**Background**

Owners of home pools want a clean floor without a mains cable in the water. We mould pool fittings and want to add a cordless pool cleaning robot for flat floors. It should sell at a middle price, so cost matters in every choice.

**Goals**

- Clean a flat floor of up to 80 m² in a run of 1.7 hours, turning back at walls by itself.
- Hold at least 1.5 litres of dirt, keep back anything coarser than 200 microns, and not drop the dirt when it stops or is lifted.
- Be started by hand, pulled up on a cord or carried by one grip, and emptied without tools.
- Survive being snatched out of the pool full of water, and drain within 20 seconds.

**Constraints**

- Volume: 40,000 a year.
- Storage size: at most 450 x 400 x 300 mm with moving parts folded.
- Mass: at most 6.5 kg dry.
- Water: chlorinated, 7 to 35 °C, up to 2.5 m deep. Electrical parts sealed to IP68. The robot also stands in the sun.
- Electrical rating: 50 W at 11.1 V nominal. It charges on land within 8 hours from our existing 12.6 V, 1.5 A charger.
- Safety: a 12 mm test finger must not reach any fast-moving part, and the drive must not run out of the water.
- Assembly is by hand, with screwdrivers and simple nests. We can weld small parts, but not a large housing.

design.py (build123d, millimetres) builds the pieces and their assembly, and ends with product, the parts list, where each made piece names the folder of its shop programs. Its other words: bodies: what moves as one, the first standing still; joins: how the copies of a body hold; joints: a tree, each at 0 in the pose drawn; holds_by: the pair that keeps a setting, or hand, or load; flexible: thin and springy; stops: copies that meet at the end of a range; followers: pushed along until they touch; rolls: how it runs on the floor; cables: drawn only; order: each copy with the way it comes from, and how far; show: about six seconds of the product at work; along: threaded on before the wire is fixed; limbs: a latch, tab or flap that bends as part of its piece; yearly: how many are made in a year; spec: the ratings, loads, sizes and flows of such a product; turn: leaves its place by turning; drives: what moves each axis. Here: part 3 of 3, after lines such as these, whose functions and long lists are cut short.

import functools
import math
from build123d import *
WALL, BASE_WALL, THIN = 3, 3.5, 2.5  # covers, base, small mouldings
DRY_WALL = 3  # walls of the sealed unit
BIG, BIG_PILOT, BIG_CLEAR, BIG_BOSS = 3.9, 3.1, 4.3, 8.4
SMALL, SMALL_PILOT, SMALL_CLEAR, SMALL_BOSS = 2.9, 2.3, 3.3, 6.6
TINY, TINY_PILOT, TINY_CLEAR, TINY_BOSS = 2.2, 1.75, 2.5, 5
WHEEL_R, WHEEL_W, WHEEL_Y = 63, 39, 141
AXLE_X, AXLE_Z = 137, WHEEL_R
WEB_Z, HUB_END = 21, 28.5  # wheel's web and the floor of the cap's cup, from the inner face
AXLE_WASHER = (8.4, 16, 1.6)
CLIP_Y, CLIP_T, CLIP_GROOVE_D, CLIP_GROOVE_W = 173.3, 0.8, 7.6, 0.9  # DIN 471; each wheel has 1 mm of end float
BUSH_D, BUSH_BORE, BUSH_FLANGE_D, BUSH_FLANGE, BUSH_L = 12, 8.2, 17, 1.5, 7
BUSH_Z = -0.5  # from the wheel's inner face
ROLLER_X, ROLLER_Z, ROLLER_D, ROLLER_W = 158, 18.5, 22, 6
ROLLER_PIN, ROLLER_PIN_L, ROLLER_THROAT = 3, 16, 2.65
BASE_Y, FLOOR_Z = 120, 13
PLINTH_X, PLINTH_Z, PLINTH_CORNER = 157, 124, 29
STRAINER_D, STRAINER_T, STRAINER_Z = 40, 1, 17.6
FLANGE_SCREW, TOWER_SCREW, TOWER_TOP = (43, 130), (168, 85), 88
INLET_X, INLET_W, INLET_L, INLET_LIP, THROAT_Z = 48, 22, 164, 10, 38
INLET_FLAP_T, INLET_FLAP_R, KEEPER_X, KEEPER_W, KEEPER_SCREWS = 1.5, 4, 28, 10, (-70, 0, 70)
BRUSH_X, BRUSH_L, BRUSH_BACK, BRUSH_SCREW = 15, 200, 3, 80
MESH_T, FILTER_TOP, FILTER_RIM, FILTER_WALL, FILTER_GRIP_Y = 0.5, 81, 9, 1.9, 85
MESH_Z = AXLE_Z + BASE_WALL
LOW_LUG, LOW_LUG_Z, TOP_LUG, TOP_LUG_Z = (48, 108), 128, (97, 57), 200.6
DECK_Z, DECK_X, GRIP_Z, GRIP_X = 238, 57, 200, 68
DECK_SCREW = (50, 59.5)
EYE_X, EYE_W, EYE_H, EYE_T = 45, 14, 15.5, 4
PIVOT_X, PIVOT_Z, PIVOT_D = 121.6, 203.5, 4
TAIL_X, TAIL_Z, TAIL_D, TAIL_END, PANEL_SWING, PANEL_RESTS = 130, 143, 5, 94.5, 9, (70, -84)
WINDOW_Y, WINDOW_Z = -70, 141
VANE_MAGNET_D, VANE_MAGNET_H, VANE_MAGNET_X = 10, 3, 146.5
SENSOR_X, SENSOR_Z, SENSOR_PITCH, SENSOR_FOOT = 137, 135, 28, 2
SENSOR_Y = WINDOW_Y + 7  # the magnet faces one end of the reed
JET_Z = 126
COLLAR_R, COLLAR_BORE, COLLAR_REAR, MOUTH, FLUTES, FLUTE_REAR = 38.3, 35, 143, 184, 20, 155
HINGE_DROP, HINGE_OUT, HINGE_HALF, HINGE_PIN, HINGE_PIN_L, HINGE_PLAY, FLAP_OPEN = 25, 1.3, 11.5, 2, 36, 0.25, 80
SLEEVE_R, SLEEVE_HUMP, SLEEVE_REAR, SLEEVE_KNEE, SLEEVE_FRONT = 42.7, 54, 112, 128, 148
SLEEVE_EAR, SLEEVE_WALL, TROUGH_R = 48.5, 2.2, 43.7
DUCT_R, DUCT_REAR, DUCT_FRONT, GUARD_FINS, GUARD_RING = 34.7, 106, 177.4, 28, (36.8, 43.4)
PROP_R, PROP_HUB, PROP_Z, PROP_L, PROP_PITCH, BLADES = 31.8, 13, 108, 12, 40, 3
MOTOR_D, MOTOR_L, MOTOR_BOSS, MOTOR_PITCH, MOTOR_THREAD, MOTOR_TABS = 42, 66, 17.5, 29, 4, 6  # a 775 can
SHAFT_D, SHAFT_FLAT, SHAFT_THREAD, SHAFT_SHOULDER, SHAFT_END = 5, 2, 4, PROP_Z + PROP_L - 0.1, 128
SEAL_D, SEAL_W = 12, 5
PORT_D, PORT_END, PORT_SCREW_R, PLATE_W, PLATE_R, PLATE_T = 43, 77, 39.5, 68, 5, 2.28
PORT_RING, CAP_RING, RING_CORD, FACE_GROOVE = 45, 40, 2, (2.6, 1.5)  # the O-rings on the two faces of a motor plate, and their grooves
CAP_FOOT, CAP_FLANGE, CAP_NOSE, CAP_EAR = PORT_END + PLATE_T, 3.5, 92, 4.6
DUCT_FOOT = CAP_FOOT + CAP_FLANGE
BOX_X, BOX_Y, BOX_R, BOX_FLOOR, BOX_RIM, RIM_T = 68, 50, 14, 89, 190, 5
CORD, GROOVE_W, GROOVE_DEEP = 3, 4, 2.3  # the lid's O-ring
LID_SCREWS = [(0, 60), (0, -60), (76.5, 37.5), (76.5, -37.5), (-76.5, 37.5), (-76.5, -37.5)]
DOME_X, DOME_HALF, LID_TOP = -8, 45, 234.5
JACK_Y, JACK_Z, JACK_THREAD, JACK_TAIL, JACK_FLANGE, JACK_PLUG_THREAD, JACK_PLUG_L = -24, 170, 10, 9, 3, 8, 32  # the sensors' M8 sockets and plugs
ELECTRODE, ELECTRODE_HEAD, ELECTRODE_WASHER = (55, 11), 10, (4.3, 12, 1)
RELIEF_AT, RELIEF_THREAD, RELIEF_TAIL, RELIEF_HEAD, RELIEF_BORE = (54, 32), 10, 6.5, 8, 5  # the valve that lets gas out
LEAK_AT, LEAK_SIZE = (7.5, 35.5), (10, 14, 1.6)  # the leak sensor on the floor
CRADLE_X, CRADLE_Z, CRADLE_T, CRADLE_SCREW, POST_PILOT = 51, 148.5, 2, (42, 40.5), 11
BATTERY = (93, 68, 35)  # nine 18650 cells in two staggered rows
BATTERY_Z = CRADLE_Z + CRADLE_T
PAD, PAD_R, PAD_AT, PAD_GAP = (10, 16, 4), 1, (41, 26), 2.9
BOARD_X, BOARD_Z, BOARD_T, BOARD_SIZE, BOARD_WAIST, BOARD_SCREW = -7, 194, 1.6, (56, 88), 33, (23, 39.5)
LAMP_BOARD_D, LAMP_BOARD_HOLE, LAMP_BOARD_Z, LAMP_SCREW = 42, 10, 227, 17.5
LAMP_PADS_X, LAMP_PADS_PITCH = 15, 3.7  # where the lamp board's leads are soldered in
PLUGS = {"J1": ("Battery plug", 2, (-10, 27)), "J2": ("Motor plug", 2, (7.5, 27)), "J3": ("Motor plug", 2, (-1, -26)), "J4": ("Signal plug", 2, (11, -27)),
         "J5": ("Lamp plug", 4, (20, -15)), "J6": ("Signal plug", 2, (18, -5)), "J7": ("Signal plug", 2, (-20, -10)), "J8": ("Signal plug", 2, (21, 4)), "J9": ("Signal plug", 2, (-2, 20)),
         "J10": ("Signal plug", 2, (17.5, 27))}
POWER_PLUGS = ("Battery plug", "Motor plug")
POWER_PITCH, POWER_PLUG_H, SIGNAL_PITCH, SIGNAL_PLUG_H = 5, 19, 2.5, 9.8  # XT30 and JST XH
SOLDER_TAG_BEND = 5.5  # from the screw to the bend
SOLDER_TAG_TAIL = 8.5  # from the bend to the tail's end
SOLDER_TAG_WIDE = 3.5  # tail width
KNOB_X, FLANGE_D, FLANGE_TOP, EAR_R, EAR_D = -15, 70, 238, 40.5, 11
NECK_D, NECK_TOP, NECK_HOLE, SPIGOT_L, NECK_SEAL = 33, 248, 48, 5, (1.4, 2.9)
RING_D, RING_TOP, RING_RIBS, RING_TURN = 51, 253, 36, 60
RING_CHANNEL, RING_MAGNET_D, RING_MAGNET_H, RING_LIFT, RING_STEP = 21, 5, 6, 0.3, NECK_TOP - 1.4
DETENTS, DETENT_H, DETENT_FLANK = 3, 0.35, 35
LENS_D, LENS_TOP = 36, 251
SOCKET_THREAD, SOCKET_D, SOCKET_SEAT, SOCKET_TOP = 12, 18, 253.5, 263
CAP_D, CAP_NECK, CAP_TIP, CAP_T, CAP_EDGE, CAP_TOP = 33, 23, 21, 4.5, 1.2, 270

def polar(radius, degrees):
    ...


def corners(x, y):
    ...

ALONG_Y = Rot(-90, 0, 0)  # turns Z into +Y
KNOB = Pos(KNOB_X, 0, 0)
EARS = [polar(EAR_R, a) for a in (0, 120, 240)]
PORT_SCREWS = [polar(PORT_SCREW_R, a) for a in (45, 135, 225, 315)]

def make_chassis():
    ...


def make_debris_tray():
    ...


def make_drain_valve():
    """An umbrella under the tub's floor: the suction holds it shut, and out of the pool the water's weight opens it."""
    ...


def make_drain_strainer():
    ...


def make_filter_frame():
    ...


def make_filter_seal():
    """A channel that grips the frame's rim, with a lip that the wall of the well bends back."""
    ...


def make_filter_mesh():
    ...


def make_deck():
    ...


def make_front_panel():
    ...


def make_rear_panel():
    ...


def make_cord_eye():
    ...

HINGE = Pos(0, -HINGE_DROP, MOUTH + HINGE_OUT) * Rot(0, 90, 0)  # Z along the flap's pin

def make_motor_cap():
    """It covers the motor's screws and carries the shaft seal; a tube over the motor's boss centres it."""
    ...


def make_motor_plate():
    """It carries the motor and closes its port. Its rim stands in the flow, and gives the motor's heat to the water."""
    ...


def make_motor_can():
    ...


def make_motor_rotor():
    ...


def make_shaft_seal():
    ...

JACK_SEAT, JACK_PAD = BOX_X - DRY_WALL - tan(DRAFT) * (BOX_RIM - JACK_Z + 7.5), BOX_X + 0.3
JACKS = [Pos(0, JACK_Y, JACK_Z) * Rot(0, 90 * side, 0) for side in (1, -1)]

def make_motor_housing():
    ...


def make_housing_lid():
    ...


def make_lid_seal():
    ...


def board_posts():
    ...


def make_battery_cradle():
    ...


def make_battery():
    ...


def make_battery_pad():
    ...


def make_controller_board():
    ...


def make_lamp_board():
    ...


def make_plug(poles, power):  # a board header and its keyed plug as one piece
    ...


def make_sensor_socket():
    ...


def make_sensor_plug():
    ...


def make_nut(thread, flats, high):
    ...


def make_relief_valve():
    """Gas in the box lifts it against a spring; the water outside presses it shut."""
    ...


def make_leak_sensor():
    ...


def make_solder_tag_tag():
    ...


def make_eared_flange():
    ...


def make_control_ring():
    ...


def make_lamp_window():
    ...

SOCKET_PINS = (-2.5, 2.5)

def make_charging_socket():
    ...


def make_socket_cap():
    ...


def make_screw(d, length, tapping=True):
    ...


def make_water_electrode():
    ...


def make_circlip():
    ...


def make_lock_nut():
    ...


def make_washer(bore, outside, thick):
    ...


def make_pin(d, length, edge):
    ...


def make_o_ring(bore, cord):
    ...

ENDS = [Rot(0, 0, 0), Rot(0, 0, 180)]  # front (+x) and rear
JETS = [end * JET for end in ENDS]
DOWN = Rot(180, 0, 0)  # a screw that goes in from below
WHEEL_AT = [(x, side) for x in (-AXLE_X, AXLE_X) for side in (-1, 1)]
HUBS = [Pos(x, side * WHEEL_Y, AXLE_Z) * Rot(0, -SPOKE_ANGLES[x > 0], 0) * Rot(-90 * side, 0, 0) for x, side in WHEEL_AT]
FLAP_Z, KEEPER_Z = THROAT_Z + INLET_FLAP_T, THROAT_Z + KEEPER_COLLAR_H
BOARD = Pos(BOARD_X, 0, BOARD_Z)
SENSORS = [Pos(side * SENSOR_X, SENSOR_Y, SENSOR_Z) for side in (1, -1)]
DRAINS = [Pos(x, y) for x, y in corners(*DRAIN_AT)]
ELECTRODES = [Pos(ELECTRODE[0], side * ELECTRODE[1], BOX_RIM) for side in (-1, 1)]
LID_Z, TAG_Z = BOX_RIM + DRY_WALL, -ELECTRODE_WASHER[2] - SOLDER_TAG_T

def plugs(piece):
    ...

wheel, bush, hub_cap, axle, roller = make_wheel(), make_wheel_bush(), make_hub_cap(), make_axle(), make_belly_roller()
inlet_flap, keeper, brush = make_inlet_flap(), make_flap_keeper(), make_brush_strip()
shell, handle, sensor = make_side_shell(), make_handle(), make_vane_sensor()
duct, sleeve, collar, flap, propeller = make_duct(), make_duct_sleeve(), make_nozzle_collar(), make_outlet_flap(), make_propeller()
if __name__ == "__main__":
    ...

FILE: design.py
    cap, plate, can, rotor, seal = make_motor_cap(), make_motor_plate(), make_motor_can(), make_motor_rotor(), make_shaft_seal()
    big, long, small, port_screw, tiny = make_screw(BIG, 13), make_screw(BIG, 19), make_screw(SMALL, 9.5), make_screw(SMALL, 16), make_screw(TINY, 6.5)
    motor_screw, electrode, circlip = make_screw(MOTOR_THREAD, 6, False), make_water_electrode(), make_circlip()
    axle_washer, electrode_washer, prop_washer = make_washer(*AXLE_WASHER), make_washer(*ELECTRODE_WASHER), make_washer(4.3, 9, 0.8)
    lock_nut, tag, valve, strainer = make_lock_nut(), make_solder_tag_tag(), make_drain_valve(), make_drain_strainer()
    roller_pin, flap_pin, magnet = make_pin(ROLLER_PIN, ROLLER_PIN_L, 0.3), make_pin(HINGE_PIN, HINGE_PIN_L, 0.2), make_pin(VANE_MAGNET_D, VANE_MAGNET_H, 0.2)
    port_ring, cap_ring, collar_ring, electrode_ring = make_o_ring(PORT_RING, RING_CORD), make_o_ring(CAP_RING, RING_CORD), make_o_ring(64, 3), make_o_ring(4, 1.5)
    jack, jack_nut, jack_plug, pad = make_sensor_socket(), make_nut(JACK_THREAD, 12, 2.5), make_sensor_plug(), make_battery_pad()
    power_plug, signal_plug = make_plug(2, True), make_plug(2, False)
    assembly = Compound(children=[
        Location() * make_debris_tray(),  # Debris tray-1
        Location() * make_chassis(),  # Chassis-1
        *[Pos(x, y, AXLE_Z - BASE_WALL) * DOWN * big for x, y in corners(*FLANGE_SCREW)],  # Base screw
        *[Pos(x, y, TOWER_TOP - 3) * DOWN * big for x, y in corners(*TOWER_SCREW)],  # Base screw
        *[end * Pos(0, 0, THROAT_Z) * inlet_flap for end in ENDS],  # Inlet flap
        *[end * Pos(KEEPER_X, 0, KEEPER_Z) * keeper for end in ENDS],  # Flap keeper
        *[end * Pos(KEEPER_X, y, KEEPER_Z + 2) * small for end in ENDS for y in KEEPER_SCREWS],  # Keeper screw
        *[at * Pos(0, 0, FLOOR_Z) * valve for at in DRAINS],  # Drain valve
        *[at * Pos(0, 0, STRAINER_Z) * strainer for at in DRAINS],  # Drain strainer
        *[end * Pos(BRUSH_X, 0, FLOOR_Z) * brush for end in ENDS],  # Brush strip
        *[Pos(x, y, FLOOR_Z - BRUSH_BACK) * DOWN * small for x, y in corners(BRUSH_X, BRUSH_SCREW)],  # Brush screw
        *[end * Pos(ROLLER_X, 0, ROLLER_Z) * ALONG_Y * roller for end in ENDS],  # Belly roller
        *[end * Pos(ROLLER_X, -ROLLER_PIN_L / 2, ROLLER_Z) * ALONG_Y * roller_pin for end in ENDS],  # Roller pin
        *[Pos(x, 0, AXLE_Z) * ALONG_Y * axle for x in (-AXLE_X, AXLE_X)],  # Axle
        *[hub * wheel for hub in HUBS],  # Wheel
        *[hub * side * bush for hub in HUBS for side in (Pos(0, 0, BUSH_Z), Pos(0, 0, HUB_END + BUSH_FLANGE) * DOWN)],  # Wheel bush
        *[hub * Pos(0, 0, CLIP_Y - AXLE_WASHER[2] - WHEEL_Y) * axle_washer for hub in HUBS],  # Axle washer
        *[hub * Pos(0, 0, CLIP_Y + CLIP_GROOVE_W - CLIP_T - WHEEL_Y) * circlip for hub in HUBS],  # Axle clip
        *[hub * Pos(0, 0, HUB_END) * hub_cap for hub in HUBS],  # Hub cap
        Pos(0, 0, MESH_Z) * make_filter_mesh(),  # Filter mesh-1
        Pos(0, 0, MESH_Z + MESH_T) * make_filter_frame(),  # Filter frame-1
        Pos(0, 0, FILTER_TOP) * make_filter_seal(),  # Filter seal-1
        Location() * make_deck(),  # Deck-1
        Pos(EYE_X, 0, DECK_Z) * Rot(90, 0, 0) * make_cord_eye(),  # Cord eye-1
        *[end * shell for end in ENDS],  # Side shell
        *[end * handle for end in ENDS],  # Handle
        Location() * make_front_panel(),  # Front panel-1
        ENDS[1] * make_rear_panel(),  # Rear panel-1
        *[Pos(s * VANE_MAGNET_X, WINDOW_Y, WINDOW_Z) * Rot(0, 90 * s, 0) * magnet for s in (1, -1)],  # Vane magnet
        *[at * sensor for at in SENSORS],  # Vane sensor
        *[at * Pos(0, k * SENSOR_PITCH / 2, SENSOR_FOOT) * small for at in SENSORS for k in (-1, 1)],  # Sensor screw
        *[Pos(x, y, LOW_LUG_Z) * DOWN * big for x, y in corners(*LOW_LUG)],  # Shell screw
        *[Pos(x, y, GRIP_Z - WALL) * DOWN * long for x, y in corners(*TOP_LUG)],  # Handle screw
        *[Pos(x, y, BOX_RIM - RIM_T) * DOWN * long for x, y in corners(*DECK_SCREW)],  # Deck screw
        Location() * make_motor_housing(),  # Motor housing-1
        Pos(*LEAK_AT, BOX_FLOOR + DRY_WALL) * make_leak_sensor(),  # Leak sensor-1
        *[jet * can for jet in JETS],  # Motor
        *[jet * rotor for jet in JETS],  # Motor rotor
        *[jet * Pos(0, 0, PORT_END) * plate for jet in JETS],  # Motor plate
        *[jet * Pos(k * MOTOR_PITCH / 2, 0, CAP_FOOT) * motor_screw for jet in JETS for k in (-1, 1)],  # Motor screw
        *[jet * Pos(0, 0, PORT_END - FACE_GROOVE[1] / 2) * port_ring for jet in JETS],  # Port seal
        *[jet * Pos(0, 0, CAP_FOOT + FACE_GROOVE[1] / 2) * cap_ring for jet in JETS],  # Cap seal
        *[jet * cap for jet in JETS],  # Motor cap
        *[jet * Pos(0, 0, CAP_NOSE - 0.5 - SEAL_W) * seal for jet in JETS],  # Shaft seal
        *[jet * propeller for jet in JETS],  # Propeller
        *[jet * Pos(0, 0, PROP_Z + PROP_L) * prop_washer for jet in JETS],  # Propeller washer
        *[jet * Pos(0, 0, PROP_Z + PROP_L + 0.8) * lock_nut for jet in JETS],  # Propeller nut
        *[jet * duct for jet in JETS],  # Duct
        *[jet * Pos(x, y, DUCT_FOOT + THIN) * port_screw for jet in JETS for x, y in PORT_SCREWS],  # Duct screw
        *[jet * Pos(0, 0, DUCT_FRONT + 1.05) * collar_ring for jet in JETS],  # Collar friction ring
        *[jet * collar for jet in JETS],  # Nozzle collar
        *[jet * flap for jet in JETS],  # Outlet flap
        *[jet * HINGE * Pos(0, 0, -HINGE_PIN_L / 2) * flap_pin for jet in JETS],  # Flap pin
        *[jet * sleeve for jet in JETS],  # Duct sleeve
        *[jet * Pos(k * SLEEVE_EAR, 0, SLEEVE_REAR + THIN) * small for jet in JETS for k in (-1, 1)],  # Sleeve screw
        *[at * Pos(0, 0, JACK_PAD) * jack for at in JACKS],  # Sensor socket
        *[at * Pos(0, 0, JACK_SEAT) * DOWN * jack_nut for at in JACKS],  # Sensor socket nut
        *[at * Pos(0, 0, JACK_PAD) * jack_plug for at in JACKS],  # Sensor plug
        Location() * make_battery_cradle(),  # Battery cradle-1
        *[Pos(x, y, BATTERY_Z) * small for x, y in corners(*CRADLE_SCREW)],  # Cradle screw
        Pos(0, 0, BATTERY_Z) * make_battery(),  # Battery-1
        *[Pos(x, y, BATTERY_Z + BATTERY[2]) * pad for x, y in corners(*PAD_AT)],  # Battery pad
        BOARD * make_controller_board(),  # Controller board-1
        *[Pos(x, y, BOARD_Z + BOARD_T) * small for x, y in board_posts()],  # Board screw
        plugs("Battery plug")[0] * power_plug,  # Battery plug-1
        *[at * power_plug for at in plugs("Motor plug")],  # Motor plug
        *[at * signal_plug for at in plugs("Signal plug")],  # Signal plug
        plugs("Lamp plug")[0] * make_plug(4, False),  # Lamp plug-1
        Pos(0, 0, BOX_RIM - GROOVE_DEEP / 2) * make_lid_seal(),  # Lid seal-1
        Location() * make_housing_lid(),  # Housing lid-1
        Pos(*RELIEF_AT, LID_Z) * make_relief_valve(),  # Relief valve-1
        Pos(*RELIEF_AT, BOX_RIM) * DOWN * make_nut(RELIEF_THREAD, 12, 2.5),  # Relief valve nut-1
        *[Pos(x, y, LID_Z) * big for x, y in LID_SCREWS],  # Lid screw
        *[at * Pos(0, 0, DRY_WALL - 0.6) * electrode_ring for at in ELECTRODES],  # Electrode seal
        *[at * Pos(0, 0, DRY_WALL) * electrode for at in ELECTRODES],  # Water electrode
        *[at * DOWN * electrode_washer for at in ELECTRODES],  # Electrode washer
        *[at * Pos(0, 0, TAG_Z) * Rot(0, 0, 180) * tag for at in ELECTRODES],  # Solder tag
        *[at * Pos(0, 0, TAG_Z) * DOWN * lock_nut for at in ELECTRODES],  # Electrode nut
        KNOB * Pos(0, 0, LID_TOP - NECK_SEAL[1] / 2 - 0.2) * make_o_ring(47, 2),  # Flange seal-1
        KNOB * make_eared_flange(),  # Eared flange-1
        *[KNOB * Pos(x, y, FLANGE_TOP - 1.5) * small for x, y in EARS],  # Flange screw
        KNOB * make_control_ring(),  # Control ring-1
        KNOB * Pos(*polar(RING_CHANNEL, 180 - RING_TURN), FLANGE_TOP + 0.6) * make_pin(RING_MAGNET_D, RING_MAGNET_H, 0.2),  # Ring magnet-1
        KNOB * Pos(0, 0, (RING_STEP + NECK_TOP) / 2) * make_o_ring(33, 2),  # Ring friction ring-1
        KNOB * make_lamp_window(),  # Lamp window-1
        KNOB * Pos(0, 0, LENS_TOP + 0.6) * make_o_ring(13, 1.5),  # Socket seal-1
        KNOB * make_charging_socket(),  # Charging socket-1
        KNOB * Pos(0, 0, NECK_TOP - 2.5) * make_nut(SOCKET_THREAD, 14, 2.5),  # Socket nut-1
        KNOB * make_socket_cap(),  # Socket cap-1
        KNOB * Pos(0, 0, LAMP_BOARD_Z) * make_lamp_board(),  # Lamp board-1
        *[KNOB * Pos(0, k * LAMP_SCREW, LAMP_BOARD_Z) * DOWN * tiny for k in (-1, 1)],  # Lamp screw
    ])


# Product

BLACK, BLUE, GREY, PALE = "#1d1d1f plastic", "#2747d0 plastic", "#bdbcb6 plastic", "#dedbd2 plastic"
MOTOR = "brushed DC motor 775, 12 V 50 W, 3000 rpm, two ball bearings, 5 mm stainless shaft to order, with flat and M4 end"
JACK = "M8 panel socket, 3 poles, potted leads, M10 x 0.75 with sealing ring and nut, IP68"
XT30 = "XT30 connector, 2 poles, 15 A, 30 A peak, header and plug"
SOCKET = "charging socket, 2 pins, 12.6 V 3 A, M12 panel thread, IP68"
RELIEF = "pressure relief valve, opens outward at 30 kPa, 5 mm bore, M10 x 1 with sealing ring and nut, IP68"


def made(name, material, finish):
    return {name: {"folder": name.lower().replace(" ", "_"), "material": material, "finish": finish}}


def stainless(size, *names):
    return {name: {"bought": size, "material": "stainless steel 316", "finish": "stainless steel"} for name in names}


def o_ring(name, size, material="rubber EPDM"):
    return {name: {"bought": "ORING " + size, "material": material, "finish": "black rubber"}}


def unit(name, bought, material, finish, grams, *threads):
    return {name: {"bought": bought, "material": material, "finish": finish, "grams": grams, **({"threads": list(threads)} if threads else {})}}


def thread(male, d, pitch, z0, z1, x=0):
    return {"male": male, "d": d, "pitch": pitch, "from": [x, 0, z0], "to": [x, 0, z1]}


def copies(name, first, last=None):
    """Copies 1 to first, or first to last."""
    return [f"{name}-{k}" for k in (range(first, last + 1) if last else range(1, first + 1))]


def put(names, way, travel):
    return {"put": [names] if isinstance(names, str) else names, "from": list(way), "travel": travel}


def first(name):
    return {"put": [name]}


def group(name, *steps):
    return {"group": name, "steps": list(steps)}


UP, BELOW, LEFT, RIGHT = (0, 0, 1), (0, 0, -1), (0, 1, 0), (0, -1, 0)
SIDES = [(1, 1, "front"), (2, -1, "rear")]  # copy number, way along X, name
PANELS = {1: "Front panel-1", 2: "Rear panel-1"}
WHEELS = [(k + 1, x, side, f"{'front' if x > 0 else 'rear'} {'left' if side > 0 else 'right'} wheel") for k, (x, side) in enumerate(WHEEL_AT)]

def motor_steps(k, s, end):
    out = (s, 0, 0)
    return [group(f"{end} motor", {"put": [f"Motor-{k}", f"Motor rotor-{k}"]}, put(f"Motor plate-{k}", out, 60), put(copies("Motor screw", 2 * k - 1, 2 * k), out, 20)),
            put(f"Port seal-{k}", out, 20), put(f"@{end} motor", out, 90),
            group(f"{end} cap", first(f"Motor cap-{k}"), put(f"Shaft seal-{k}", out, 20), put(f"Cap seal-{k}", (-s, 0, 0), 20)),
            put(f"@{end} cap", out, 60), put(f"Propeller-{k}", out, 30), put(f"Propeller washer-{k}", out, 20), put(f"Propeller nut-{k}", out, 20),
            put(f"Duct-{k}", out, 60), put(copies("Duct screw", 4 * k - 3, 4 * k), out, 110),
            group(f"{end} nozzle", first(f"Nozzle collar-{k}"), put(f"Collar friction ring-{k}", (-s, 0, 0), 50), put(f"Outlet flap-{k}", out, 20), put(f"Flap pin-{k}", LEFT, 60)),
            put(f"@{end} nozzle", out, 50), put(f"Duct sleeve-{k}", out, 90), put(copies("Sleeve screw", 2 * k - 1, 2 * k), out, 90)]


def wheel_steps(k, x, side, name):
    out = (0, side, 0)
    return [group(name, first(f"Wheel-{k}"), put(f"Wheel bush-{2 * k - 1}", (0, -side, 0), 15), put(f"Wheel bush-{2 * k}", out, 25)), put("@" + name, out, 45),
            put(f"Axle washer-{k}", out, 20), put(f"Axle clip-{k}", out, 20), put(f"Hub cap-{k}", out, 20)]


order = [
    first("Debris tray-1"), put(copies("Drain valve", 4), BELOW, 20), put(copies("Drain strainer", 4), UP, 60),
    put(copies("Inlet flap", 2), UP, 60), put(copies("Flap keeper", 2), UP, 60), put(copies("Keeper screw", 6), UP, 60),
    put(copies("Brush strip", 2), BELOW, 20), put(copies("Brush screw", 4), BELOW, 25),
    *[step for k, s, end in SIDES for step in (group(f"{end} roller", first(f"Belly roller-{k}"), put(f"Roller pin-{k}", LEFT, 20)), put(f"@{end} roller", BELOW, 25))],
    put(copies("Axle", 2), UP, 40), put("Chassis-1", UP, 50), put(copies("Base screw", 8), BELOW, 100),
    *[step for wheel_place in WHEELS for step in wheel_steps(*wheel_place)],
    group("filter", first("Filter frame-1"), put("Filter mesh-1", BELOW, 10), put("Filter seal-1", UP, 50)), put("@filter", UP, 70),
    group("window", first("Lamp window-1"), put("Socket seal-1", UP, 10), put("Charging socket-1", UP, 25), put("Socket nut-1", BELOW, 20)),
    group("ring", first("Control ring-1"), put("Ring magnet-1", BELOW, 10)),
    group("neck", first("Eared flange-1"), put("@ring", UP, 20), put("Ring friction ring-1", UP, 15), put("@window", UP, 25), put("Lamp board-1", BELOW, 15), put(copies("Lamp screw", 2), BELOW, 15)),
    group("lid", first("Housing lid-1"), put("Relief valve-1", UP, 60), put("Relief valve nut-1", BELOW, 15), put(copies("Electrode seal", 2), UP, 50), put(copies("Water electrode", 2), UP, 60), put(copies("Electrode washer", 2), BELOW, 15),
          put(copies("Solder tag", 2), BELOW, 15), put(copies("Electrode nut", 2), BELOW, 15), put("Flange seal-1", UP, 10), put("@neck", UP, 25), put(copies("Flange screw", 3), UP, 35)),
    group("controller", first("Controller board-1"), put(["Battery plug-1", "Lamp plug-1", *copies("Motor plug", 2), *copies("Signal plug", 6)], UP, 20)),
    group("sealed unit", first("Motor housing-1"), put("Leak sensor-1", UP, 120),
          *[step for k, s, end in SIDES for step in (put(f"Sensor socket-{k}", (s, 0, 0), 25), {"put": [f"Sensor socket nut-{k}"], "path": [[-12 * s, 0, 0], [0, 0, 40]]})],
          *[step for side in SIDES for step in motor_steps(*side)],
          put("Battery cradle-1", UP, 60), put(copies("Cradle screw", 4), UP, 65), put("Battery-1", UP, 60), put(copies("Battery pad", 4), UP, 20),
          put("@controller", UP, 20), put(copies("Board screw", 4), UP, 30), put("Lid seal-1", UP, 30), put("@lid", UP, 40), put(copies("Lid screw", 6), UP, 90)),
    *[group(f"{end} panel", first(PANELS[k]), put(f"Vane magnet-{k}", (-s, 0, 0), 40)) for k, s, end in SIDES],
    # Panels and handles lie in a nest until the shells and their screws hold them
    group("top", first("Deck-1"), put("Cord eye-1", BELOW, 150), put("@sealed unit", BELOW, 170), put(copies("Deck screw", 4), BELOW, 130),
          put(copies("Vane sensor", 2), UP, 80), put(copies("Sensor screw", 4), UP, 80),
          *[{"put": [f"Sensor plug-{k}"], "path": [[10 * s, 0, 0], [0, -42, 0], [0, 0, -100]]} for k, s, end in SIDES],
          *[put(f"@{end} panel", (s, 0, 0), 90) for k, s, end in SIDES], put(copies("Handle", 2), UP, 50), put("Side shell-1", LEFT, 80), put("Side shell-2", RIGHT, 80),
          put(copies("Shell screw", 4), BELOW, 110), put(copies("Handle screw", 4), BELOW, 180), put("Socket cap-1", UP, 20)),
    put("@top", UP, 100)]


def pole(ref, number):
    """The top of one pole of a plug on the controller."""
    name, poles, (x, y) = PLUGS[ref]
    pitch, high = (POWER_PITCH, POWER_PLUG_H) if name in POWER_PLUGS else (SIGNAL_PITCH, SIGNAL_PLUG_H)
    return BOARD_X + x + (number - (poles + 1) / 2) * pitch, y, BOARD_Z + BOARD_T + high


def lead(d, colour, *stations):
    return {"d": d, "finish": colour + " rubber", "through": [["frame", list(at), list(way)] for at, way in stations]}


def over_to(end, x, y):
    """From rising at x, y, in a bow down into a plug."""
    reach = math.hypot(end[0] - x, end[1] - y)
    return [((x, y, end[2]), UP), (((x + end[0]) / 2, (y + end[1]) / 2, end[2] + min(reach / 2, 10)), (end[0] - x, end[1] - y, 0)), (end, BELOW)]


LANE = 41  # the leads rise between the battery and the housing's side


def motor_lead(s, ref, number, colour):
    x, z, end = s * (PORT_END - MOTOR_L - MOTOR_TABS + 1.5), JET_Z + (1.5 - number) * MOTOR_PITCH, pole(ref, number)
    return lead(1.8, colour, ((x, s * 2.4, z), (0, s, 0)), ((x, s * (LANE - 9), z), (0, s, 0)), (((x + end[0]) / 2, s * LANE, z + 9), UP), ((end[0], s * LANE, 175), UP), *over_to(end, end[0], s * LANE))


def battery_lead(ref, number, d, colour):
    end, z = pole(ref, number), BATTERY_Z + 22
    return lead(d, colour, ((end[0], BATTERY[1] / 2, z), LEFT), ((end[0], LANE, z + 7), UP), *over_to(end, end[0], LANE))


def sensor_lead(s):
    """In the wet, from a vane sensor to its plug."""
    inward, z, tail = (-s, 0, 0), SENSOR_Z + 3, JACK_PAD + JACK_PLUG_L
    return lead(2.4, "black", ((s * (SENSOR_X - 4), SENSOR_Y, z), inward), ((s * 119, SENSOR_Y, z), inward), ((s * 108, SENSOR_Y + 2, z + 14), (0, 0.4, 1)),
                ((s * (tail + 9), JACK_Y - 11, JACK_Z), LEFT), ((s * tail, JACK_Y, JACK_Z), inward))


def socket_lead(s, ref, number):
    """In the dry, from a sensor's socket round the battery to the controller."""
    inward, z, x, end = (-s, 0, 0), JACK_Z + 3 - 2 * number, (26 if s > 0 else -43) + 1.5 * number, pole(ref, number)
    high = end[2] + 5 + 1.5 * number
    return lead(1.1, "green", ((s * (JACK_PAD - JACK_TAIL), JACK_Y, z), inward), ((s * 53, JACK_Y - 8, z), RIGHT), ((s * 47, -LANE + 1, z), inward), ((x, -LANE + 1, z + 14), UP),
                ((x, -LANE + 1, high - 8), UP), ((x - 6 * s, -LANE + 3, high), (-s, 0.5, 0)), ((end[0], end[1] - 7, high), LEFT), (end, BELOW))


def electrode_lead(side, number):
    y = side * ELECTRODE[1]
    return lead(1.1, "yellow", ((ELECTRODE[0] - SOLDER_TAG_BEND - SOLDER_TAG_TAIL + SOLDER_TAG_WIDE / 2, y, BOX_RIM + TAG_Z - 0.5), (-1, 0, -0.2)), ((35, y, 187.5), (-1, 0, 0)), ((30, y, 193), UP), *over_to(pole("J8", number), 30, y))


def leak_lead(number):
    x, y = LEAK_AT[0], LANE - 3.4 + 2 * number
    return lead(1.1, "blue", ((x, y, BOX_FLOOR + DRY_WALL + LEAK_SIZE[2]), UP), ((x, y, CRADLE_Z), UP), *over_to(pole("J10", number), x, y))


def charge_lead(number, colour):
    """Like the lamp leads, it lies in a loop that lets the lid be tipped open and unplugged."""
    x, end = KNOB_X + SOCKET_PINS[number - 1], pole("J4", number)
    z = 221 - 1.8 * number
    return lead(1.5, colour, ((x, 0, NECK_TOP - 11), BELOW), ((x, 0, LAMP_BOARD_Z - 1), BELOW), ((x, 8, z), LEFT), ((-26, 15, z), (-1, 0, 0)), ((-38, 0, z), RIGHT), ((-26, -14, z), (1, 0, 0)),
                ((end[0] - 8, -19, z), (1, -0.6, -0.3)), (end, BELOW))


def lamp_lead(number, colour):
    x, y, z, end = KNOB_X + LAMP_PADS_X, (number - 2.5) * LAMP_PADS_PITCH, 216 + 1.3 * number, pole("J5", number)
    return lead(1.1, colour, ((x, y, LAMP_BOARD_Z), BELOW), ((x + 5, y + 2, z), (1, 1, 0)), ((12, 20, z), LEFT), ((20, 29, z), (1, 0, 0)), ((28, 18, z), RIGHT), ((end[0] + 6, -7, z), (-0.6, -1, 0)), (end, BELOW))


EYE_Z = DECK_Z + EYE_H - 5.5
# Supply rails
#   Battery: 3S3P lithium-ion pack, 11.1 V, 7 A fuse, to J1; its thermistor to J9. One motor runs at a time: 3.5 A, and 13 A as it starts or stalls.
#   Motors: the battery through MOSFET Q4 (50 A), which the control ring switches on and the charger switches off, without the microcontroller.
#   Charge: 12.6 V, 1.5 A from the socket to J4, through two opposed MOSFETs. They keep the socket's pins dead, and conduct only while the pack is between 0 and 45 C.
#   Logic: 5 V, 20 mA from the regulator, fed by the control ring's reed switch or by the charger.
# Loads and inputs
#   Front motor: MOSFET Q1 (100 A), J2. Rear motor: MOSFET Q2, J3. One shunt senses a stalled propeller.
#   Lamp board (four lamps and the ring's reed switch): J5. Vane sensors: J6 front, J7 rear, each through a sealed M8 plug and socket. Water electrodes: J8.
#   Leak sensor: J10. Once wet, it latches off two opposed MOSFETs behind J1, without the microcontroller: the pack is cut off and can't be charged.
cables = [
    battery_lead("J1", 1, 1.8, "red"), battery_lead("J1", 2, 1.8, "black"), battery_lead("J9", 1, 1.1, "white"), battery_lead("J9", 2, 1.1, "white"),
    *[motor_lead(s, ref, number, colour) for s, ref in ((1, "J2"), (-1, "J3")) for number, colour in ((1, "red"), (2, "black"))],
    *[socket_lead(s, ref, number) for s, ref in ((1, "J6"), (-1, "J7")) for number in (1, 2)],
    sensor_lead(1), sensor_lead(-1), electrode_lead(-1, 1), electrode_lead(1, 2), charge_lead(1, "red"), charge_lead(2, "black"), leak_lead(1), leak_lead(2),
    *[lamp_lead(number + 1, colour) for number, colour in enumerate(("red", "orange", "blue", "black"))],
    lead(1.6, "white", ((EYE_X, 0, EYE_Z + 9), RIGHT), ((EYE_X, -5, EYE_Z + 4.5), BELOW), ((EYE_X, 0, EYE_Z), LEFT), ((EYE_X, 5.5, EYE_Z + 5.5), UP), *[((EYE_X + h / 3, 0, EYE_Z + h), (1, 0, 3)) for h in (30, 190)]),
    lead(0.8, "black", ((KNOB_X + CAP_TIP - 1.5, 0, CAP_TOP - 2), UP), ((KNOB_X + CAP_TIP + 4, 0, CAP_TOP + 4), (1, 0, 0)), ((EYE_X - 12, -8, EYE_Z + 8), (0.7, -0.2, -0.7)), ((EYE_X, -2, EYE_Z - 0.6), LEFT)),
]

product = {
    "name": "Cordless pool cleaning robot",
    "yearly": 40000,
    "pieces": {
        **made("Debris tray", "ABS", BLACK), **made("Chassis", "ABS", BLACK), **made("Inlet flap", "silicone", "#d8d8d8 rubber"), **made("Flap keeper", "ABS", BLACK),
        **made("Belly roller", "acetal (POM)", "white plastic"), **made("Axle", "stainless steel 316", "stainless steel"),
        **made("Wheel", "PP", BLACK), **made("Wheel bush", "acetal (POM)", "white plastic"), **made("Hub cap", "ASA", BLUE),
        **made("Filter frame", "PP", GREY), **made("Deck", "ASA", BLACK), **made("Cord eye", "acetal (POM)", BLACK),
        **made("Side shell", "ASA", BLUE), **made("Handle", "ASA", GREY), **made("Front panel", "ASA", GREY), **made("Rear panel", "ASA", GREY),
        **made("Motor housing", "PC-ABS", GREY), **made("Housing lid", "PC-ABS", GREY), **made("Motor cap", "PC-ABS", GREY), **made("Motor plate", "aluminium 5052-H32", "anodised aluminium"),
        **made("Propeller", "PP-GF30", BLACK), **made("Duct", "ABS", GREY), **made("Duct sleeve", "ASA", GREY), **made("Nozzle collar", "ASA", BLACK), **made("Outlet flap", "PP", PALE),
        **made("Battery cradle", "ABS V0", BLACK), **made("Battery pad", "foam", "black foam"), **made("Controller board", "FR4", "green"), **made("Lamp board", "FR4", "white"),
        **made("Eared flange", "PC", GREY), **made("Control ring", "ASA", BLUE), **made("Lamp window", "PC", "#cfe6ea plastic"), **made("Socket cap", "TPE", "black rubber"),
        **unit("Filter mesh", "filter mesh, woven PP, 180 micron", "PP", "white fabric", 5),
        **unit("Filter seal", "edge seal ring, EPDM, channel for 1.9 mm with side lip, 840 mm round", "rubber EPDM", "black rubber", 17),
        **unit("Drain valve", "umbrella check valve 38 mm, silicone, for a 2 mm seat", "silicone", "#d8d8d8 rubber", 1.5),
        **unit("Drain strainer", "filter mesh disc 40 mm, 180 micron polyester in an ABS rim", "ABS", "white fabric", 0.5),
        **unit("Brush strip", "strip brush 200 mm, nylon bristles in a PP back", "PP", BLACK, 9),
        **unit("Motor", MOTOR, "steel", "zinc steel", 215, *[thread(False, MOTOR_THREAD, 0.7, PORT_END, PORT_END - 5, k * MOTOR_PITCH / 2) for k in (-1, 1)]),
        **unit("Motor rotor", MOTOR, "stainless steel 316", "stainless steel", 125, thread(True, SHAFT_THREAD, 0.7, SHAFT_SHOULDER, SHAFT_END)),
        **unit("Shaft seal", "rotary shaft seal 5 x 12 x 5, two lips, FKM, stainless spring", "rubber FKM", "brown rubber", 0.8),
        **unit("Lid seal", "silicone O-ring seal, 50 Shore A, 3 mm cord, 460 mm round", "silicone", "red rubber", 4),
        **unit("Cap seal", f"silicone O-ring seal {CAP_RING} x {RING_CORD}, 50 Shore A", "silicone", "red rubber", 0.5),
        **unit("Battery", "lithium-ion battery pack 3S3P 18650, 11.1 V 6600 mAh, with protection board and thermistor", "lithium-ion cells", "#1f6fd0 plastic", 440),
        **unit("Vane sensor", "potted reed switch sensor, flange mount, 0.5 A, IP68", "PBT-GF30", BLACK, 3),
        **unit("Leak sensor", "leak sensor board 10 x 14 mm, two bare gold-plated tracks", "FR4", "green", 0.4),
        **unit("Relief valve", RELIEF, "stainless steel 316", "stainless steel", 12, thread(True, RELIEF_THREAD, 1, -RELIEF_TAIL, 0)),
        **unit("Relief valve nut", RELIEF, "stainless steel 316", "stainless steel", 0.9, thread(False, RELIEF_THREAD, 1, 0, 2.5)),
        **unit("Sensor socket", JACK, "stainless steel 316", "stainless steel", 5, thread(True, JACK_THREAD, 0.75, -JACK_TAIL, 0), thread(False, JACK_PLUG_THREAD, 1, JACK_FLANGE, -2)),
        **unit("Sensor socket nut", JACK, "stainless steel 316", "stainless steel", 0.9, thread(False, JACK_THREAD, 0.75, 0, 2.5)),
        **unit("Sensor plug", "M8 plug, 3 poles, moulded on the sensor's lead, IP68", "TPE", "black rubber", 4, thread(True, JACK_PLUG_THREAD, 1, -2, JACK_FLANGE + 0.5)),
        **unit("Charging socket", SOCKET, "PBT-GF30", BLACK, 7, thread(True, SOCKET_THREAD, 1, NECK_TOP - 8, LENS_TOP)), **unit("Socket nut", SOCKET, "brass", "nickel", 1.2, thread(False, SOCKET_THREAD, 1, 0, 2.5)),
        **unit("Battery plug", XT30, "PA6", "yellow plastic", 2), **unit("Motor plug", XT30, "PA6", "yellow plastic", 2),
        **unit("Signal plug", "JST XH connector, 2 poles, 3 A, header and plug", "PA6", "white plastic", 0.5), **unit("Lamp plug", "JST XH connector, 4 poles, 3 A, header and plug", "PA6", "white plastic", 0.9),
        **unit("Solder tag", "solder tag M4, straight", "brass, tinned", "tinned", 0.147),
        **unit("Vane magnet", "ferrite disc magnet 10 x 3, Y30", "ferrite", "dark grey paint", 1.15),
        **unit("Ring magnet", "neodymium disc magnet 5 x 6, N52, sealed in a waterproof plastic jacket", "neodymium", BLACK, 0.55),
        # Squeezed by 30%, these press with about 25 N and 8 N: the nozzle turns at 0.9 N m, and the control ring leaves its detents at 0.25 N m
        **unit("Collar friction ring", "silicone sponge cord ring 64 x 3", "foam", "grey foam", 0.6), **unit("Ring friction ring", "silicone sponge cord ring 33 x 2", "foam", "grey foam", 0.14),
        **o_ring("Port seal", f"{PORT_RING}x{RING_CORD}"), **o_ring("Electrode seal", "4x1.5"), **o_ring("Flange seal", "47x2", "silicone"), **o_ring("Socket seal", "13x1.5"),
        **stainless("TAPPING 3.9x13", "Base screw", "Shell screw", "Lid screw"), **stainless("TAPPING 3.9x19", "Handle screw", "Deck screw"),
        **stainless("TAPPING 2.9x9.5", "Keeper screw", "Brush screw", "Sensor screw", "Sleeve screw", "Cradle screw", "Board screw", "Flange screw"),
        **stainless("TAPPING 2.9x16", "Duct screw"), **stainless("TAPPING 2.2x6.5", "Lamp screw"),
        **stainless("ISO7045 M4x6", "Motor screw"), **stainless("ISO7089 M8", "Axle washer"),
        **unit("Water electrode", "pan head screw with collar DIN 967 M4 x 12, A4", "stainless steel 316", "stainless steel", 2.2, thread(True, 4, 0.7, 0, -12)),
        **stainless("ISO7089 M4", "Propeller washer"), **stainless("ISO10511 M4", "Propeller nut", "Electrode nut"),
        **stainless("ISO2338 3x16", "Roller pin"),
        **unit("Flap pin", "centre-grooved pin ISO 8742 2 x 36", "stainless steel 316", "stainless steel", 0.9),
        **unit("Electrode washer", "large washer ISO 7093 M4, A4", "stainless steel 316", "stainless steel", 0.8),
        "Axle clip": {"bought": "shaft circlip DIN 471 8 x 0.8, groove 7.6 x 0.9, stainless", "material": "stainless spring steel 301", "finish": "stainless steel", "grams": 0.2, "flexible": True},
    },
    "bodies": {
        "frame": ["Chassis-1"],
        **{name: [f"Wheel-{k}", *copies("Wheel bush", 2 * k - 1, 2 * k), f"Hub cap-{k}"] for k, x, side, name in WHEELS},
        **{f"{end} roller": [f"Belly roller-{k}"] for k, s, end in SIDES},
        **{f"{end} propeller": [f"Motor rotor-{k}", f"Propeller-{k}", f"Propeller washer-{k}", f"Propeller nut-{k}"] for k, s, end in SIDES},
        **{f"{end} nozzle": [f"Nozzle collar-{k}", f"Flap pin-{k}"] for k, s, end in SIDES},
        **{f"{end} flap": [f"Outlet flap-{k}"] for k, s, end in SIDES},
        **{f"{end} panel": [PANELS[k], f"Vane magnet-{k}"] for k, s, end in SIDES},
        "control ring": ["Control ring-1", "Ring magnet-1"],
    },
    "joins": [
        *[[f"Wheel bush-{k}", f"Wheel-{(k + 1) // 2}", "press"] for k in range(1, 9)],
        *[join for k in range(1, 5) for join in ([f"Hub cap-{k}", f"Wheel-{k}", "snap"], [f"Axle clip-{k}", f"Axle-{(k + 1) // 2}", "snap"],
                                                 [f"Drain valve-{k}", "Debris tray-1", "snap"], [f"Drain strainer-{k}", "Debris tray-1", "weld"])],
        # The shells' snaps are the two latches that are opened by hand after each run
        *[join for k, s, end in SIDES for join in ([f"Roller pin-{k}", "Debris tray-1", "snap"], [f"Flap pin-{k}", f"Nozzle collar-{k}", "press"], [f"Vane magnet-{k}", PANELS[k], "glue"],
                                                   [f"Side shell-{k}", "Debris tray-1", "snap"], [f"Shaft seal-{k}", f"Motor cap-{k}", "press"])],
        *[[f"Motor screw-{k}", f"Motor-{(k + 1) // 2}", "glue"] for k in range(1, 5)],  # the glue is thread locker
        *[[name, "Battery-1", "glue"] for name in copies("Battery pad", 4)],
        *[[name, "Controller board-1", "solder"] for name in ("Battery plug-1", "Lamp plug-1", *copies("Motor plug", 2), *copies("Signal plug", 6))],  # only the headers are soldered
        ["Filter mesh-1", "Filter frame-1", "weld"], ["Filter seal-1", "Filter frame-1", "press"], ["Lamp window-1", "Eared flange-1", "weld"], ["Ring magnet-1", "Control ring-1", "glue"], ["Leak sensor-1", "Motor housing-1", "glue"],
        ["Socket cap-1", "Charging socket-1", "press"],  # the soft cap grips by its stretch, and is pulled off by hand for charging
    ],
    "joints": [
        *[{"name": name, "type": "hinge", "on": "frame", "moves": name, "at": [x, side * WHEEL_Y, AXLE_Z], "axis": [0, 1, 0]} for k, x, side, name in WHEELS],
        # The load that holds an outlet flap shut is its buoyancy and the other jet's suction, not its weight
        *[joint for k, s, end in SIDES for joint in (
            {"name": f"{end} roller", "type": "hinge", "on": "frame", "moves": f"{end} roller", "at": [s * ROLLER_X, 0, ROLLER_Z], "axis": [0, 1, 0]},
            {"name": f"{end} propeller", "type": "hinge", "on": "frame", "moves": f"{end} propeller", "at": [s * PORT_END, 0, JET_Z], "axis": [s, 0, 0]},
            {"name": f"{end} nozzle", "type": "hinge", "on": "frame", "moves": f"{end} nozzle", "at": [s * SLEEVE_FRONT, 0, JET_Z], "axis": [s, 0, 0], "holds_by": [f"Collar friction ring-{k}", f"Nozzle collar-{k}"]},
            {"name": f"{end} flap", "type": "hinge", "on": f"{end} nozzle", "moves": f"{end} flap", "at": [s * (MOUTH + HINGE_OUT), 0, JET_Z - HINGE_DROP], "axis": [0, s, 0], "range": [0, FLAP_OPEN], "holds_by": "load"},
            {"name": f"{end} panel", "type": "hinge", "on": "frame", "moves": f"{end} panel", "at": [s * PIVOT_X, 0, PIVOT_Z], "axis": [0, -s, 0], "range": [0, PANEL_SWING], "holds_by": "load"})],
        {"name": "control ring", "type": "turn-slide", "on": "frame", "moves": "control ring", "at": [KNOB_X, 0, FLANGE_TOP], "axis": [0, 0, 1],
         "range": {"turn": [0, RING_TURN], "slide": [0, DETENT_H]}, "holds_by": ["Ring friction ring-1", "Control ring-1"]},
    ],
    "stops": [
        *[{"joint": f"{end} flap", "at": at, "between": [f"Outlet flap-{k}", f"Nozzle collar-{k}"]} for k, s, end in SIDES for at in (0, FLAP_OPEN)],
        *[{"joint": f"{end} panel", "at": at, "between": [PANELS[k], other]} for k, s, end in SIDES for at, other in ((0, "Deck-1"), (PANEL_SWING, "Side shell-1"))],
        *[{"joint": "control ring.turn", "at": at, "between": ["Control ring-1", "Eared flange-1"]} for at in (0, RING_TURN)],
    ],
    "followers": [{"joint": "control ring.slide", "between": ["Control ring-1", "Eared flange-1"], "toward": -1}],
    "limbs": [{"name": f"{end} inlet", "of": f"Inlet flap-{k}", "box": [[KEEPER_X + KEEPER_W / 2 + 2, -INLET_L, -1], [INLET_X + INLET_W, INLET_L, 3]],
               "at": [s * (KEEPER_X + KEEPER_W / 2 + 2), 0, FLAP_Z], "axis": [0, -s, 0], "range": [0, 60]} for k, s, end in SIDES],
    # No gearing; 0.027 N m/A and 0.85 ohm give 0.1 N m at 4 A and 3000 rpm on 12 V, and 0.34 N m at stall
    "drives": [{"joint": f"{end} propeller", "by": [f"Motor-{k}", f"Motor rotor-{k}"], "rated": 0.1, "peak": 0.3, "speed": 18000, "brake": False} for k, s, end in SIDES],
    "rolls": {"along": [1, 0, 0], "wheels": [[name, f"Wheel-{k}"] for k, x, side, name in WHEELS]},
    "cables": cables,
    "order": order,
    "show": [
        {"move": {"control ring.turn": RING_TURN, "front nozzle": 45, "rear nozzle": -45}, "light": True, "seconds": 0.8},
        {"move": {"rear propeller": 720, "rear flap": FLAP_OPEN, "rear panel": PANEL_SWING, "front inlet": 50, "rear inlet": 50}, "seconds": 0.5},
        {"move": {"rear propeller": 3600, "roll": 450}, "seconds": 1.5, "steady": True},
        {"move": {"rear flap": 0, "rear panel": 0}, "seconds": 0.4},
        {"move": {"front propeller": 720, "front flap": FLAP_OPEN, "front panel": PANEL_SWING}, "seconds": 0.5},
        {"move": {"front propeller": 3600, "roll": 0}, "seconds": 1.5, "steady": True},
        {"move": {"front flap": 0, "front panel": 0, "front inlet": 0, "rear inlet": 0, "control ring.turn": 0}, "seconds": 0.8},
    ],
    "spec": {"size": [400, 360, 270], "grams": 5500, "volts": 11.1, "watts": 50, "ip": 68, "run_hours": 1.7,
             # Snatched out of the pool with 7.5 litres in its base, before the slots and drain valves have let them out in some 10 seconds; a sudden pull doubles the 128 N
             "loads": [{"on": name, "newtons": 260, "way": list(UP)} for name in ("Handle-1", "Cord eye-1")],
             "flows": [flow for k, s, end in SIDES for flow in (
                 {"of": "water", "in": [s * INLET_X, 0, FLOOR_Z], "out": [s * 90, 0, AXLE_Z], "open": {f"{end} inlet": 50}, "bore": 10},
                 {"of": "water", "in": [s * 90, 60, PLINTH_Z - 20], "out": [s * (MOUTH - 8), 0, JET_Z], "open": {f"{end} flap": FLAP_OPEN}, "bore": 10})]},
}
